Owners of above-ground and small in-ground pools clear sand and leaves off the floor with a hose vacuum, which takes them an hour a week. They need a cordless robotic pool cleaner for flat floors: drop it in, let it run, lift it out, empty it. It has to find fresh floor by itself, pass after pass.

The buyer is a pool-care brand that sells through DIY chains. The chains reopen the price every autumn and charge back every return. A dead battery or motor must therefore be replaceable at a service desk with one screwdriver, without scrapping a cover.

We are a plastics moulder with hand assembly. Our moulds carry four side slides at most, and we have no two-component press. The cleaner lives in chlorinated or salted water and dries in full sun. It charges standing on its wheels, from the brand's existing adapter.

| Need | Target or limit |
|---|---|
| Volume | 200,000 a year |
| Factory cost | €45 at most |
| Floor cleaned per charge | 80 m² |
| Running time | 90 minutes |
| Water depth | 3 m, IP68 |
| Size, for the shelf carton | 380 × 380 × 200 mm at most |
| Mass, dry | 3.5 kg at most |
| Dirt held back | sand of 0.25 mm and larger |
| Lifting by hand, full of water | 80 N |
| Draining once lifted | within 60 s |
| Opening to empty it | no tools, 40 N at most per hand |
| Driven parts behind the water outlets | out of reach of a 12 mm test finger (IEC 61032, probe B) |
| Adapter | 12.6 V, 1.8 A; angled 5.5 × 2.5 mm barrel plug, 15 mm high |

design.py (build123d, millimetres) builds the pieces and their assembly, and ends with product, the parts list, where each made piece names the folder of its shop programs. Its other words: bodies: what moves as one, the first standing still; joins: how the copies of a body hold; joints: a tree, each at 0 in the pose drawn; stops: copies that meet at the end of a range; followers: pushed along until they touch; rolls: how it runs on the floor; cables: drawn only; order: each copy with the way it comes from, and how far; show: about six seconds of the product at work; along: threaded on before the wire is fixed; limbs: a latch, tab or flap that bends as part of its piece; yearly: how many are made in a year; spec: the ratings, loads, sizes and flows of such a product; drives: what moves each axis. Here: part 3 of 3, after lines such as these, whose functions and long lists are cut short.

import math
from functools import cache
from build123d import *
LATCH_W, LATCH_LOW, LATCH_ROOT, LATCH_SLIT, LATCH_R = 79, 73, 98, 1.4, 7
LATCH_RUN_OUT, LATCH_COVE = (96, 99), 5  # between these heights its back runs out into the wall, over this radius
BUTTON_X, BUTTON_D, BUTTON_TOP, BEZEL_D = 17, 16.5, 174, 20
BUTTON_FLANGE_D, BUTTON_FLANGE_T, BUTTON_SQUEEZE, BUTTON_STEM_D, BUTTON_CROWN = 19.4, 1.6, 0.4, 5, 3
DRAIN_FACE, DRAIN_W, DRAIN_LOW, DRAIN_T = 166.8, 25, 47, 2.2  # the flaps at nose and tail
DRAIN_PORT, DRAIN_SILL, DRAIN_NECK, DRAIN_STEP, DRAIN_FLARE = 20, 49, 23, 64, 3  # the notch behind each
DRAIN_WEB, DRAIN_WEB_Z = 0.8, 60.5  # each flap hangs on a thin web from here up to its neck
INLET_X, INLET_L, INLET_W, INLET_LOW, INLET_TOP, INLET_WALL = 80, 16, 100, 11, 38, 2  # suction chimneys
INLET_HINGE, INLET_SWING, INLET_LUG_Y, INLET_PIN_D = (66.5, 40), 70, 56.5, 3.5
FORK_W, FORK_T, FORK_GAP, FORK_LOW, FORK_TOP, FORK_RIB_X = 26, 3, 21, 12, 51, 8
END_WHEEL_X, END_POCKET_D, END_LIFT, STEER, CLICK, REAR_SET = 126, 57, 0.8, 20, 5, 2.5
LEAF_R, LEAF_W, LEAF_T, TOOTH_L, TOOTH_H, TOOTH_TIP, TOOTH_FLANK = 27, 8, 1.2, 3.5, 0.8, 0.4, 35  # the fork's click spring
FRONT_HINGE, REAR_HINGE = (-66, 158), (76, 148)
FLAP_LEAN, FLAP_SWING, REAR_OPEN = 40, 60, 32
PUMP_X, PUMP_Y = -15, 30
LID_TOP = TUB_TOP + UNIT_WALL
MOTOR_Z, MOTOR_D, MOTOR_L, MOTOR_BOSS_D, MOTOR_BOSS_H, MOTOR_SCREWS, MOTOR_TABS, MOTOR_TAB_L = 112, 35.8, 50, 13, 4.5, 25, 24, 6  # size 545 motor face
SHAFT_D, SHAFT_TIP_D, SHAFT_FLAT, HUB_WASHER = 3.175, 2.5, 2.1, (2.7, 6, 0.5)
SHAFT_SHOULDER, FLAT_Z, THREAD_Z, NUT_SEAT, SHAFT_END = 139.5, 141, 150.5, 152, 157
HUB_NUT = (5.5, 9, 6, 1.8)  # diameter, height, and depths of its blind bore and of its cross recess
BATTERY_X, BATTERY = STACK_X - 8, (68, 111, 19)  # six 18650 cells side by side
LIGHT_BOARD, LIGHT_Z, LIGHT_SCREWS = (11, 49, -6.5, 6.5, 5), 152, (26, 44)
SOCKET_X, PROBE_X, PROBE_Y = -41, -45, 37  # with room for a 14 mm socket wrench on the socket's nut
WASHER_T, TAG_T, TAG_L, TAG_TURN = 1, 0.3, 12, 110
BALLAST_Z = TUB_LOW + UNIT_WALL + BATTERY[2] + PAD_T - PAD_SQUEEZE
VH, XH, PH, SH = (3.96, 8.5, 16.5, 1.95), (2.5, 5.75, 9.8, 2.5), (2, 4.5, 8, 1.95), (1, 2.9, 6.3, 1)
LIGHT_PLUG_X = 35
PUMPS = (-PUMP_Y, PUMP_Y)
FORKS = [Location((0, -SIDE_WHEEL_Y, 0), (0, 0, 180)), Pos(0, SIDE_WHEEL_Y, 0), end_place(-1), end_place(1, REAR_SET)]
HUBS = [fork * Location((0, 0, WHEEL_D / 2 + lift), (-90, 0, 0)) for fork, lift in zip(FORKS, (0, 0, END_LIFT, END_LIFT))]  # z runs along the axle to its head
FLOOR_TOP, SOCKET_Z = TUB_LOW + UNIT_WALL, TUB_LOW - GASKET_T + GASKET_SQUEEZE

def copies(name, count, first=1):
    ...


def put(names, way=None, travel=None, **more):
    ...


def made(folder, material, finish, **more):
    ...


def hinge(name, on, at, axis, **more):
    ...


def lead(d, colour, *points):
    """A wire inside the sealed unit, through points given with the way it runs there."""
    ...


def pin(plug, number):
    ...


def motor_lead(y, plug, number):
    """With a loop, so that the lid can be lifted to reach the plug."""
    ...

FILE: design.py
def ribbon_lead(number):
    """Down the tower, and in a loop between the motors."""
    y, end = number - 3.5, pin("J6", number)
    bends = [(LIGHT_PLUG_X, LIGHT_Z - SH[2], LOW), (LIGHT_PLUG_X, LID_TOP, LOW), (LIGHT_PLUG_X - 8, 83, FORE), (-35, 83, FORE), (-40, 78, LOW), (-35, 73, AFT)]
    return lead(0.8, "grey", *[((x, y, z), way) for x, z, way in bends], ((end[0] - 9, end[1], 73), AFT), (end, LOW))


def tag_eye(side):
    eye = Vector(TAG_L - 1.5, 0).rotate(Axis.Z, side * TAG_TURN)
    return (PROBE_X + eye.X, side * PROBE_Y + eye.Y, FLOOR_TOP + TAG_T)


def floor_lead(d, colour, start, plug, number, lane):
    """From the tub's floor, up past the ballast and the board, aft between the motors, and down into its plug."""
    end = pin(plug, number)
    return lead(d, colour, (start, UP), ((start[0], lane, 60), UP), ((start[0] + 9, lane, 69), AFT), ((end[0] - 12, lane, 69), AFT), (end, LOW))


def battery_lead(d, colour, number):
    (x, y, z), bend = pin("J1", number), 4.8
    return lead(d, colour, ((BATTERY_X + BATTERY[0] / 2, y, FLOOR_TOP + 9), AFT), ((x + 2 * bend, y, BALLAST_Z), UP), ((x + 2 * bend, y, z), UP), ((x + bend, y, z + bend), FORE), ((x, y, z), LOW))


UP, LOW, AFT, FORE, RIGHT, LEFT = [0, 0, 1], [0, 0, -1], [1, 0, 0], [-1, 0, 0], [0, 1, 0], [0, -1, 0]
GREY, BLACK, TURQUOISE = "#62666c plastic", "#1b1b1b plastic", "#5fe0da plastic"
MOTOR = "brushed DC motor 545, 12 V, 2.2 A, 4000 rpm, 0.045 N m, with a long stepped stainless 316 shaft"
SOCKET = "sealed IP68 DC barrel socket, panel 5.5 x 2.5, M12, 24 V 5 A"
SCREW = {"bought": "TAPPING 2.9x13", "material": "stainless steel 316", "finish": "stainless steel"}
STAINLESS = {"material": "stainless steel 316", "finish": "stainless steel"}
HEADER = {"material": "PA6", "finish": "white plastic"}
BOARD_PLUGS = ["Battery plug-1", "Ribbon plug-1", *copies("Lead plug", 2), "Charger lead plug-1", "Probe lead plug-1"]
WHEEL_NAMES = ["left wheel", "right wheel", "front wheel", "rear wheel"]
PUMP_NAMES = ["front pump", "rear pump"]
FORK_NAMES = [("front", -1, 0), ("rear", 1, REAR_SET)]  # with the end that it stands at, and its setting
BUTTON_TILT = 1.5


def axle_way(place):
    return list(Plane(place).z_dir)


def wheel_steps(k, fork):
    return [{"group": f"wheel set {k}", "steps": [put(fork), put(f"Wheel-{k}", LOW, 50), put(f"Axle-{k}", axle_way(HUBS[k - 1]), 35)]}, put(f"@wheel set {k}", LOW, 60)]


product = {
    "name": "Cordless robotic pool cleaner",
    "yearly": 200000,
    "pieces": {
        "Upper shell": made("upper_shell", "ASA", GREY),
        "Canopy": made("canopy", "ASA", "#33352f plastic"),
        "Cap": made("cap", "ASA", "#4b535b plastic"),
        "Light window": made("light_window", "PC", "#f1e6e6 plastic"),
        "Button": made("button", "silicone", "#8fe6e6 rubber"),
        "Button ring": made("button_ring", "PC", "clear"),
        "Duct": made("duct", "ABS", BLACK),
        "Handle": made("handle", "PC-ABS", "#262626 plastic"),
        "Outlet flap": made("outlet_flap", "ASA", TURQUOISE),
        "Chassis": made("chassis", "ASA", "#20211e plastic"),
        "Drain flap": made("drain_flap", "TPE", "#55595e plastic"),
        "Inlet flap": made("inlet_flap", "acetal (POM)", BLACK),  # 1.41 times as heavy as water
        "Brush": made("brush", "TPE", BLACK),
        "Filter frame": made("filter_frame", "PP", BLACK),
        "Filter mesh": made("filter_mesh", "fabric", "white fabric"),  # woven nylon, 180 micron openings
        "Side fork": made("side_fork", "acetal (POM)", BLACK),
        "End fork": made("end_fork", "acetal (POM)", BLACK),
        "Wheel": made("wheel", "acetal (POM)", BLACK),
        "Axle": made("axle", "PC-ABS", BLACK),
        "Tub": made("tub", "PC-ABS", "#2c2e30 plastic"),
        "Lid": made("lid", "PC", "clear"),
        "Lid seal": made("lid_seal", "silicone", "#c0281e rubber"),
        "Seal retainer": made("seal_retainer", "TPE", "white plastic"),
        "Impeller": made("impeller", "PP-GF30", "#5560d8 plastic"),
        "Deflector": made("deflector", "PP-GF30", "#5560d8 plastic"),
        "Motor plate": made("motor_plate", "steel DC01", "zinc steel"),
        "Ballast plate": made("ballast_plate", "steel DC01", "zinc steel"),
        "Battery pad": made("battery_pad", "foam", "black foam"),
        "Main board": made("main_board", "FR4", "green"),
        "Light board": made("light_board", "FR4", "green"),
        "Charge plug": made("charge_plug", "silicone", "black rubber"),
        "Motor": {"bought": MOTOR, "material": "steel", "finish": "zinc steel", "grams": 165, "threads": [{"male": False, "d": 3, "pitch": 0.5, "from": [s * MOTOR_SCREWS / 2, 0, 0], "to": [s * MOTOR_SCREWS / 2, 0, -3.5]} for s in (-1, 1)]},

        "Motor shaft": {"bought": MOTOR, **STAINLESS, "grams": 5, "threads": [{"male": True, "d": SHAFT_TIP_D, "pitch": 0.45, "from": [0, 0, THREAD_Z - MOTOR_Z], "to": [0, 0, SHAFT_END - MOTOR_Z]}]},
        "Shaft seal": {"bought": "rotary shaft seal 3.175 x 9 x 3, sprung lip, NBR", "material": "rubber NBR", "finish": "black rubber", "grams": 0.3},
        "Battery": {"bought": "lithium-ion battery pack 3S2P 18650, 11.1 V 4 Ah, 44.4 Wh, with protection board and thermistor", "material": "PVC", "finish": "#2a5fc0 plastic", "grams": 290},
        "Charge socket": {"bought": SOCKET, "material": "brass", "finish": "nickel", "grams": 6, "threads": [{"male": True, "d": 12, "pitch": 1, "from": [0, 0, 0], "to": [0, 0, 14]}]},
        "Socket nut": {"bought": "panel nut M12 x 1", "material": "brass", "finish": "nickel", "grams": 1.5, "threads": [{"male": False, "d": 12, "pitch": 1, "from": [0, 0, 0], "to": [0, 0, 3]}]},
        "Socket gasket": {"bought": "flat rubber washer 12 x 16 x 1, EPDM", "material": "rubber EPDM", "finish": "black rubber", "grams": 0.1},
        "Battery plug": {"bought": "JST VH header with plug, 3 pins, 10 A", **HEADER, "grams": 1.6},
        "Lead plug": {"bought": "JST XH header with plug, 2 pins, 3 A", **HEADER, "grams": 0.4},
        "Charger lead plug": {"bought": "JST XH header with plug, 3 pins, 3 A", **HEADER, "grams": 0.55},  # its third way is empty
        "Probe lead plug": {"bought": "JST PH header with plug, 2 pins, 2 A", **HEADER, "grams": 0.2},
        "Ribbon plug": {"bought": "JST XH header with plug, 6 pins, 3 A", **HEADER, "grams": 1},
        "Light plug": {"bought": "JST SH header with plug, 6 pins, 1 A", **HEADER, "grams": 0.2},
        "Spacer": {"bought": "nylon spacer sleeve 3.2 x 6 x 4", **HEADER, "grams": 0.1},
        "Solder tag": {"bought": "solder tag M3", "material": "brass", "finish": "tin", "grams": 0.1},
        "Sealing washer": {"bought": "bonded sealing washer M3, 3.6 x 7.5 x 1, stainless with an EPDM lip", **STAINLESS, "grams": 0.2},
        **{name: {"bought": "large washer ISO7093 M3, 9 x 0.8, stainless", **STAINLESS, "grams": 0.35} for name in ("Flap washer", "Tether washer")},
        "Hub washer": {"bought": "ISO7089 M2.5", **STAINLESS},
        **{name: SCREW for name in ("Duct screw", "Cap screw", "Canopy screw", "Handle screw", "Flap screw")},
        **{name: {**SCREW, "bought": "TAPPING 2.9x16"} for name in ("Lid screw", "Unit screw")},
        **{name: {**SCREW, "bought": "TAPPING 2.9x9.5"} for name in ("Plate screw", "Tether screw")},
        "Board screw": {**SCREW, "bought": "TAPPING 2.9x19"},
        "Light screw": {**SCREW, "bought": "TAPPING 2.2x9.5"},
        "Motor screw": {"bought": "ISO7045 M3x5", **STAINLESS},  # with a locking patch
        "Water probe": {"bought": "ISO7045 M3x10", **STAINLESS},
        "Probe nut": {"bought": "ISO10511 M3", **STAINLESS},
        "Impeller nut": {"bought": "locking cap nut M2.5, 5.5 x 9, turned to order, with a cross recess and a nylon patch", **STAINLESS, "grams": 1.4, "threads": [{"male": False, "d": SHAFT_TIP_D, "pitch": 0.45, "from": [0, 0, 0], "to": [0, 0, HUB_NUT[2] - 1]}]},
    },
    "bodies": {
        "frame": ["Chassis-1"],
        **{name: [f"Motor shaft-{k}", f"Impeller-{k}", f"Deflector-{k}", f"Hub washer-{k}", f"Hub washer-{k + 2}", f"Impeller nut-{k}"] for k, name in enumerate(PUMP_NAMES, 1)},
        "front outlet flap": ["Outlet flap-1"],
        "rear outlet flap": ["Outlet flap-2"],
        "front inlet flap": ["Inlet flap-1"],
        "rear inlet flap": ["Inlet flap-2"],
        "front fork": ["End fork-1", "Axle-3"],
        "rear fork": ["End fork-2", "Axle-4"],
        **{name: [f"Wheel-{k}"] for k, name in enumerate(WHEEL_NAMES, 1)},
    },
    "joins": [
        ["Upper shell-1", "Chassis-1", "snap"],
        ["Light window-1", "Cap-1", "glue"],
        ["Filter frame-1", "Filter mesh-1", "overmould"],
        ["Button ring-1", "Lid-1", "weld"],  # ultrasonic
        ["Charge plug-1", "Charge socket-1", "press"],
        ["Battery pad-1", "Ballast plate-1", "glue"],  # self-adhesive
        *[[name, "Chassis-1", "snap"] for name in copies("Side fork", 2) + copies("End fork", 2) + copies("Brush", 2)],
        *[[f"Axle-{k}", fork, "snap"] for k, fork in enumerate(copies("Side fork", 2) + copies("End fork", 2), 1)],
        *[[name, "Lid-1", "press"] for name in copies("Shaft seal", 4) + copies("Seal retainer", 2)],
        # Only the headers are soldered; each lead's plug is pushed into its header
        *[[name, "Main board-1", "solder"] for name in BOARD_PLUGS],
        ["Light plug-1", "Light board-1", "solder"],
    ],
    "joints": [
        *[hinge(name, "frame", [PUMP_X, y, MOTOR_Z], UP) for name, y in zip(PUMP_NAMES, PUMPS)],
        hinge("front outlet flap", "frame", [FRONT_HINGE[0], 0, FRONT_HINGE[1]], RIGHT, range=[0, FLAP_SWING], holds_by="load"),
        hinge("rear outlet flap", "frame", [REAR_HINGE[0], 0, REAR_HINGE[1]], LEFT, range=[-REAR_OPEN, FLAP_SWING - REAR_OPEN], holds_by="posed"),
        hinge("front inlet flap", "frame", [-INLET_HINGE[0], 0, INLET_HINGE[1]], RIGHT, range=[0, INLET_SWING], holds_by="load"),
        hinge("rear inlet flap", "frame", [INLET_HINGE[0], 0, INLET_HINGE[1]], LEFT, range=[0, INLET_SWING], holds_by="load"),
        *[hinge(f"{end} fork", "frame", [way * END_WHEEL_X, 0, FORK_TOP + 4], UP, range=[-STEER - turn, STEER - turn], holds_by=[f"End fork-{k}", "Chassis-1"]) for k, (end, way, turn) in enumerate(FORK_NAMES, 1)],
        *[hinge(name, on, list(hub.position), axle_way(hub)) for name, on, hub in zip(WHEEL_NAMES, ("frame", "frame", "front fork", "rear fork"), HUBS)],
    ],
    "stops": [
        {"joint": "front outlet flap", "at": 0, "between": ["Outlet flap-1", "Duct-1"]},
        {"joint": "front outlet flap", "at": FLAP_SWING, "between": ["Outlet flap-1", "Cap-1"]},
        {"joint": "rear outlet flap", "at": -REAR_OPEN, "between": ["Outlet flap-2", "Duct-1"]},
        {"joint": "rear outlet flap", "at": FLAP_SWING - REAR_OPEN, "between": ["Outlet flap-2", "Cap-1"]},
        *[{"joint": f"{end} inlet flap", "at": at, "between": [f"Inlet flap-{k}", "Chassis-1"]} for k, end in enumerate(("front", "rear"), 1) for at in (0, INLET_SWING)],
        *[{"joint": f"{end} fork", "at": at - turn, "between": [f"End fork-{k}", "Chassis-1"]} for k, (end, _, turn) in enumerate(FORK_NAMES, 1) for at in (-STEER, STEER)],
    ],
    "followers": [{"joint": f"{end} click", "between": [f"{end} click", "Chassis-1"], "toward": -1} for end, _, _ in FORK_NAMES],
    "limbs": [
        {"name": "button", "of": "Button-1", "box": [[-4.5, -4.5, LIGHT_Z], [4.5, 4.5, BUTTON_TOP + 1]], "at": [BUTTON_X - 60, 0, BUTTON_TOP - BUTTON_CROWN / 2], "axis": RIGHT, "range": [0, BUTTON_TILT]},
        *[{"name": f"{name} latch", "of": "Upper shell-1", "box": [[-LATCH_W / 2 - 0.5, min(side * 161, side * 170), LATCH_LOW - 1], [LATCH_W / 2 + 0.5, max(side * 161, side * 170), LATCH_RUN_OUT[0] - 0.5]], "at": [0, side * 166, LATCH_RUN_OUT[0]], "axis": [side, 0, 0], "range": [0, 6]} for name, side in (("left", -1), ("right", 1))],
        *[{"name": f"{end} click", "of": f"End fork-{k}", "box": [[FORK_W / 2 + 0.2, -LEAF_W, FORK_TOP - 2], [LEAF_R + 1, LEAF_W, FORK_TOP + 2]], "at": list((FORKS[k + 1] * Pos(FORK_W / 2, 0, FORK_TOP - 1)).position), "axis": axle_way(HUBS[k + 1]), "range": [0, 5]} for k, (end, _, _) in enumerate(FORK_NAMES, 1)],
        *[{"name": f"{name} drain", "of": f"Drain flap-{k}", "box": [[-1, -DRAIN_W, DRAIN_LOW - 1], [DRAIN_T + 1, DRAIN_W, DRAIN_WEB_Z + 1.5]], "at": [way * (DRAIN_FACE + DRAIN_T - DRAIN_WEB / 2), 0, (DRAIN_WEB_Z + DRAIN_STEP) / 2], "axis": [0, -way, 0], "range": [0, 60]} for k, name, way in ((1, "nose", -1), (2, "tail", 1))],
    ],
    "drives": [{"joint": name, "by": [f"Motor-{k}", f"Motor shaft-{k}"], "rated": 0.045, "peak": 0.06, "speed": 24000, "brake": False} for k, name in enumerate(PUMP_NAMES, 1)],
    "rolls": {"along": FORE, "wheels": [[name, f"Wheel-{k}"] for k, name in enumerate(WHEEL_NAMES, 1)]},
    # Rails: VBAT, 11.1 V (12.6 V full) from the pack on J1 through a 3.15 A fuse, 2.2 A with one pump running; +3V3 from U2, 30 mA.
    # Front pump: MOSFET Q1, plug J2, 22 AWG. Rear pump: Q2, J3, 22 AWG. They run in turn; the controller holds them to 3 A by shunt R1.
    # Charger, 12.6 V 1.8 A, with an angled plug: socket to J4, through MOSFETs Q3 and Q4, which are off unless the controller turns them on.
    # It does so only from 0 to 45 C (pack thermistor: J1, 22 AWG) and from 12 to 13 V, pauses each second to see whether the charger is still
    # there, and locks the pumps out meanwhile. D3 and R20 wake a flat pack with a few mA, and D4 holds VBAT under 15 V.
    # Water probes: J5, 26 AWG. Walls and landing: accelerometer U3 on the board. Button and lights: J6, 28 AWG ribbon; the button stops both pumps.
    # The controller also ends a leg by time, since a wheel that is set far over runs a tight circle.
    "cables": [
        *[motor_lead(y, plug, number) for y, plug in zip(PUMPS, ("J2", "J3")) for number in (1, 2)],
        battery_lead(1.6, "red", 1), battery_lead(1.6, "white", 2), battery_lead(1.6, "black", 3),
        *[floor_lead(1.4, colour, (SOCKET_X, y, SOCKET_Z + 18.5), "J4", number, lane) for number, (colour, y, lane) in enumerate((("red", -3, -10.5), ("black", 3, -8.5)), 1)],
        *[floor_lead(1, "yellow", tag_eye(side), "J5", number, 7 + 1.5 * number) for number, side in enumerate((-1, 1), 1)],
        *[ribbon_lead(number) for number in range(1, 7)],
    ],
    "order": [
        put("Chassis-1"),
        put(copies("Drain flap", 2), UP, 30),
        put(copies("Inlet flap", 2), UP, 50),
        put(copies("Flap washer", 4), UP, 50),
        put(copies("Flap screw", 4), UP, 50),
        put(copies("Brush", 2), LOW, 15),
        *[step for k, fork in enumerate(copies("Side fork", 2) + copies("End fork", 2), 1) for step in wheel_steps(k, fork)],
        {"group": "filter", "steps": [put("Filter mesh-1"), put("Filter frame-1", UP, 10)]},  # the frame is moulded onto the mesh
        put("@filter", UP, 40),
        {"group": "lid", "steps": [
            put("Lid-1"),
            put("Button-1", UP, 12),
            put("Button ring-1", UP, 12),
            {"group": "motors", "steps": [put("Motor plate-1"), *[put([f"Motor-{k}", f"Motor shaft-{k}"], LOW, 50) for k in (1, 2)], put(copies("Motor screw", 4), UP, 10)]},
            put("@motors", LOW, 75),
            put(copies("Plate screw", 2), LOW, 65),
            put(["Shaft seal-1", "Shaft seal-3"], UP, 35),
            put(["Shaft seal-2", "Shaft seal-4"], UP, 35),
            put(copies("Seal retainer", 2), UP, 30),
            {"group": "lights", "steps": [put("Light board-1"), put("Light plug-1", LOW, 10)]},
            put("@lights", LOW, 80),
            put(copies("Light screw", 2), LOW, 80),
        ]},
        {"group": "sealed unit", "steps": [
            put("Tub-1"),
            put(["Socket gasket-1", *copies("Sealing washer", 2)], LOW, 10),
            put(["Charge socket-1", *copies("Water probe", 2)], LOW, 25),
            put(copies("Solder tag", 2), UP, 70),
            put(["Socket nut-1", *copies("Probe nut", 2)], UP, 70),
            put("Charge plug-1", LOW, 10),
            put("Tether washer-1", LOW, 10),
            put("Tether screw-1", LOW, 15),
            put("Battery-1", UP, 70),
            {"group": "ballast", "steps": [put("Ballast plate-1"), put("Battery pad-1", LOW, 10)]},
            put("@ballast", UP, 50),
            put(copies("Spacer", 4), UP, 45),
            {"group": "controller", "steps": [put("Main board-1"), put(BOARD_PLUGS, UP, 10)]},
            put("@controller", UP, 45),
            put(copies("Board screw", 4), UP, 60),
            put("Lid seal-1", UP, 10),
            put("@lid", UP, 40),  # the leads are plugged in while it is held over the tub
            put(copies("Lid screw", 12), UP, 25),
            put(copies("Hub washer", 2), UP, 20),
            put(copies("Impeller", 2), UP, 30),
            put(copies("Deflector", 2), UP, 20),
            put(copies("Hub washer", 2, 3), UP, 15),
            put(copies("Impeller nut", 2), UP, 15),
        ]},
        {"group": "turret", "steps": [
            put("Canopy-1"),
            put("Duct-1", UP, 45),
            put(copies("Duct screw", 4), UP, 50),
            put(copies("Outlet flap", 2), UP, 45),
            {"group": "cap", "steps": [put("Cap-1"), put("Light window-1", UP, 15)]},
            put("@cap", UP, 45),
            put(copies("Cap screw", 4), LOW, 60),
        ]},
        {"group": "top", "steps": [
            put("Upper shell-1"),
            put("@turret", UP, 60),
            put(copies("Canopy screw", 4), LOW, 60),
            put("Handle-1", UP, 70),
            put(copies("Handle screw", 4), LOW, 80),
            put("@sealed unit", LOW, 115),
            put(copies("Unit screw", 4), LOW, 80),
        ]},
        put("@top", UP, 80),
    ],
    "show": [
        {"move": {"front fork": 2 * CLICK, "rear fork": -2 * CLICK}, "seconds": 0.3},  # the wheels are set by hand
        {"move": {"front fork": 0, "rear fork": 0, "button": BUTTON_TILT}, "seconds": 0.3},
        {"light": True, "seconds": 0.1},
        {"move": {"button": 0, "front inlet flap": 55, "rear inlet flap": 55, "rear outlet flap": 25, "rear pump": 720}, "seconds": 0.7},
        {"move": {"roll": 450, "rear pump": 3600}, "seconds": 2, "steady": True},
        {"move": {"rear outlet flap": -REAR_OPEN, "front outlet flap": 55, "front pump": 720}, "seconds": 0.8},
        {"move": {"roll": 0, "front pump": 3600}, "seconds": 2, "steady": True},
        {"move": {"front outlet flap": 0, "rear outlet flap": 0, "front inlet flap": 0, "rear inlet flap": 0}, "seconds": 0.6},
    ],
    "spec": {"size": [340, 335, 173], "grams": 3000, "volts": 11.1, "watts": 26, "ip": 68, "run_hours": 1.5,
             "loads": [{"on": "Handle-1", "newtons": 80, "way": UP, "at": [142, 0, 172]}, {"in": "Tub-1", "bar": 0.3}],  # lifted full of water; 3 m of water press on the tub from outside
             "flows": [{"of": "water", "bar": 0.05, "in": [way * INLET_X, 0, INLET_LOW + 3], "out": [x, 0, 138], "open": {f"{end} inlet flap": INLET_SWING, f"{end} outlet flap": angle}}
                       for way, end, x, angle in ((-1, "front", -92, FLAP_SWING), (1, "rear", 92, FLAP_SWING - REAR_OPEN))]},
}
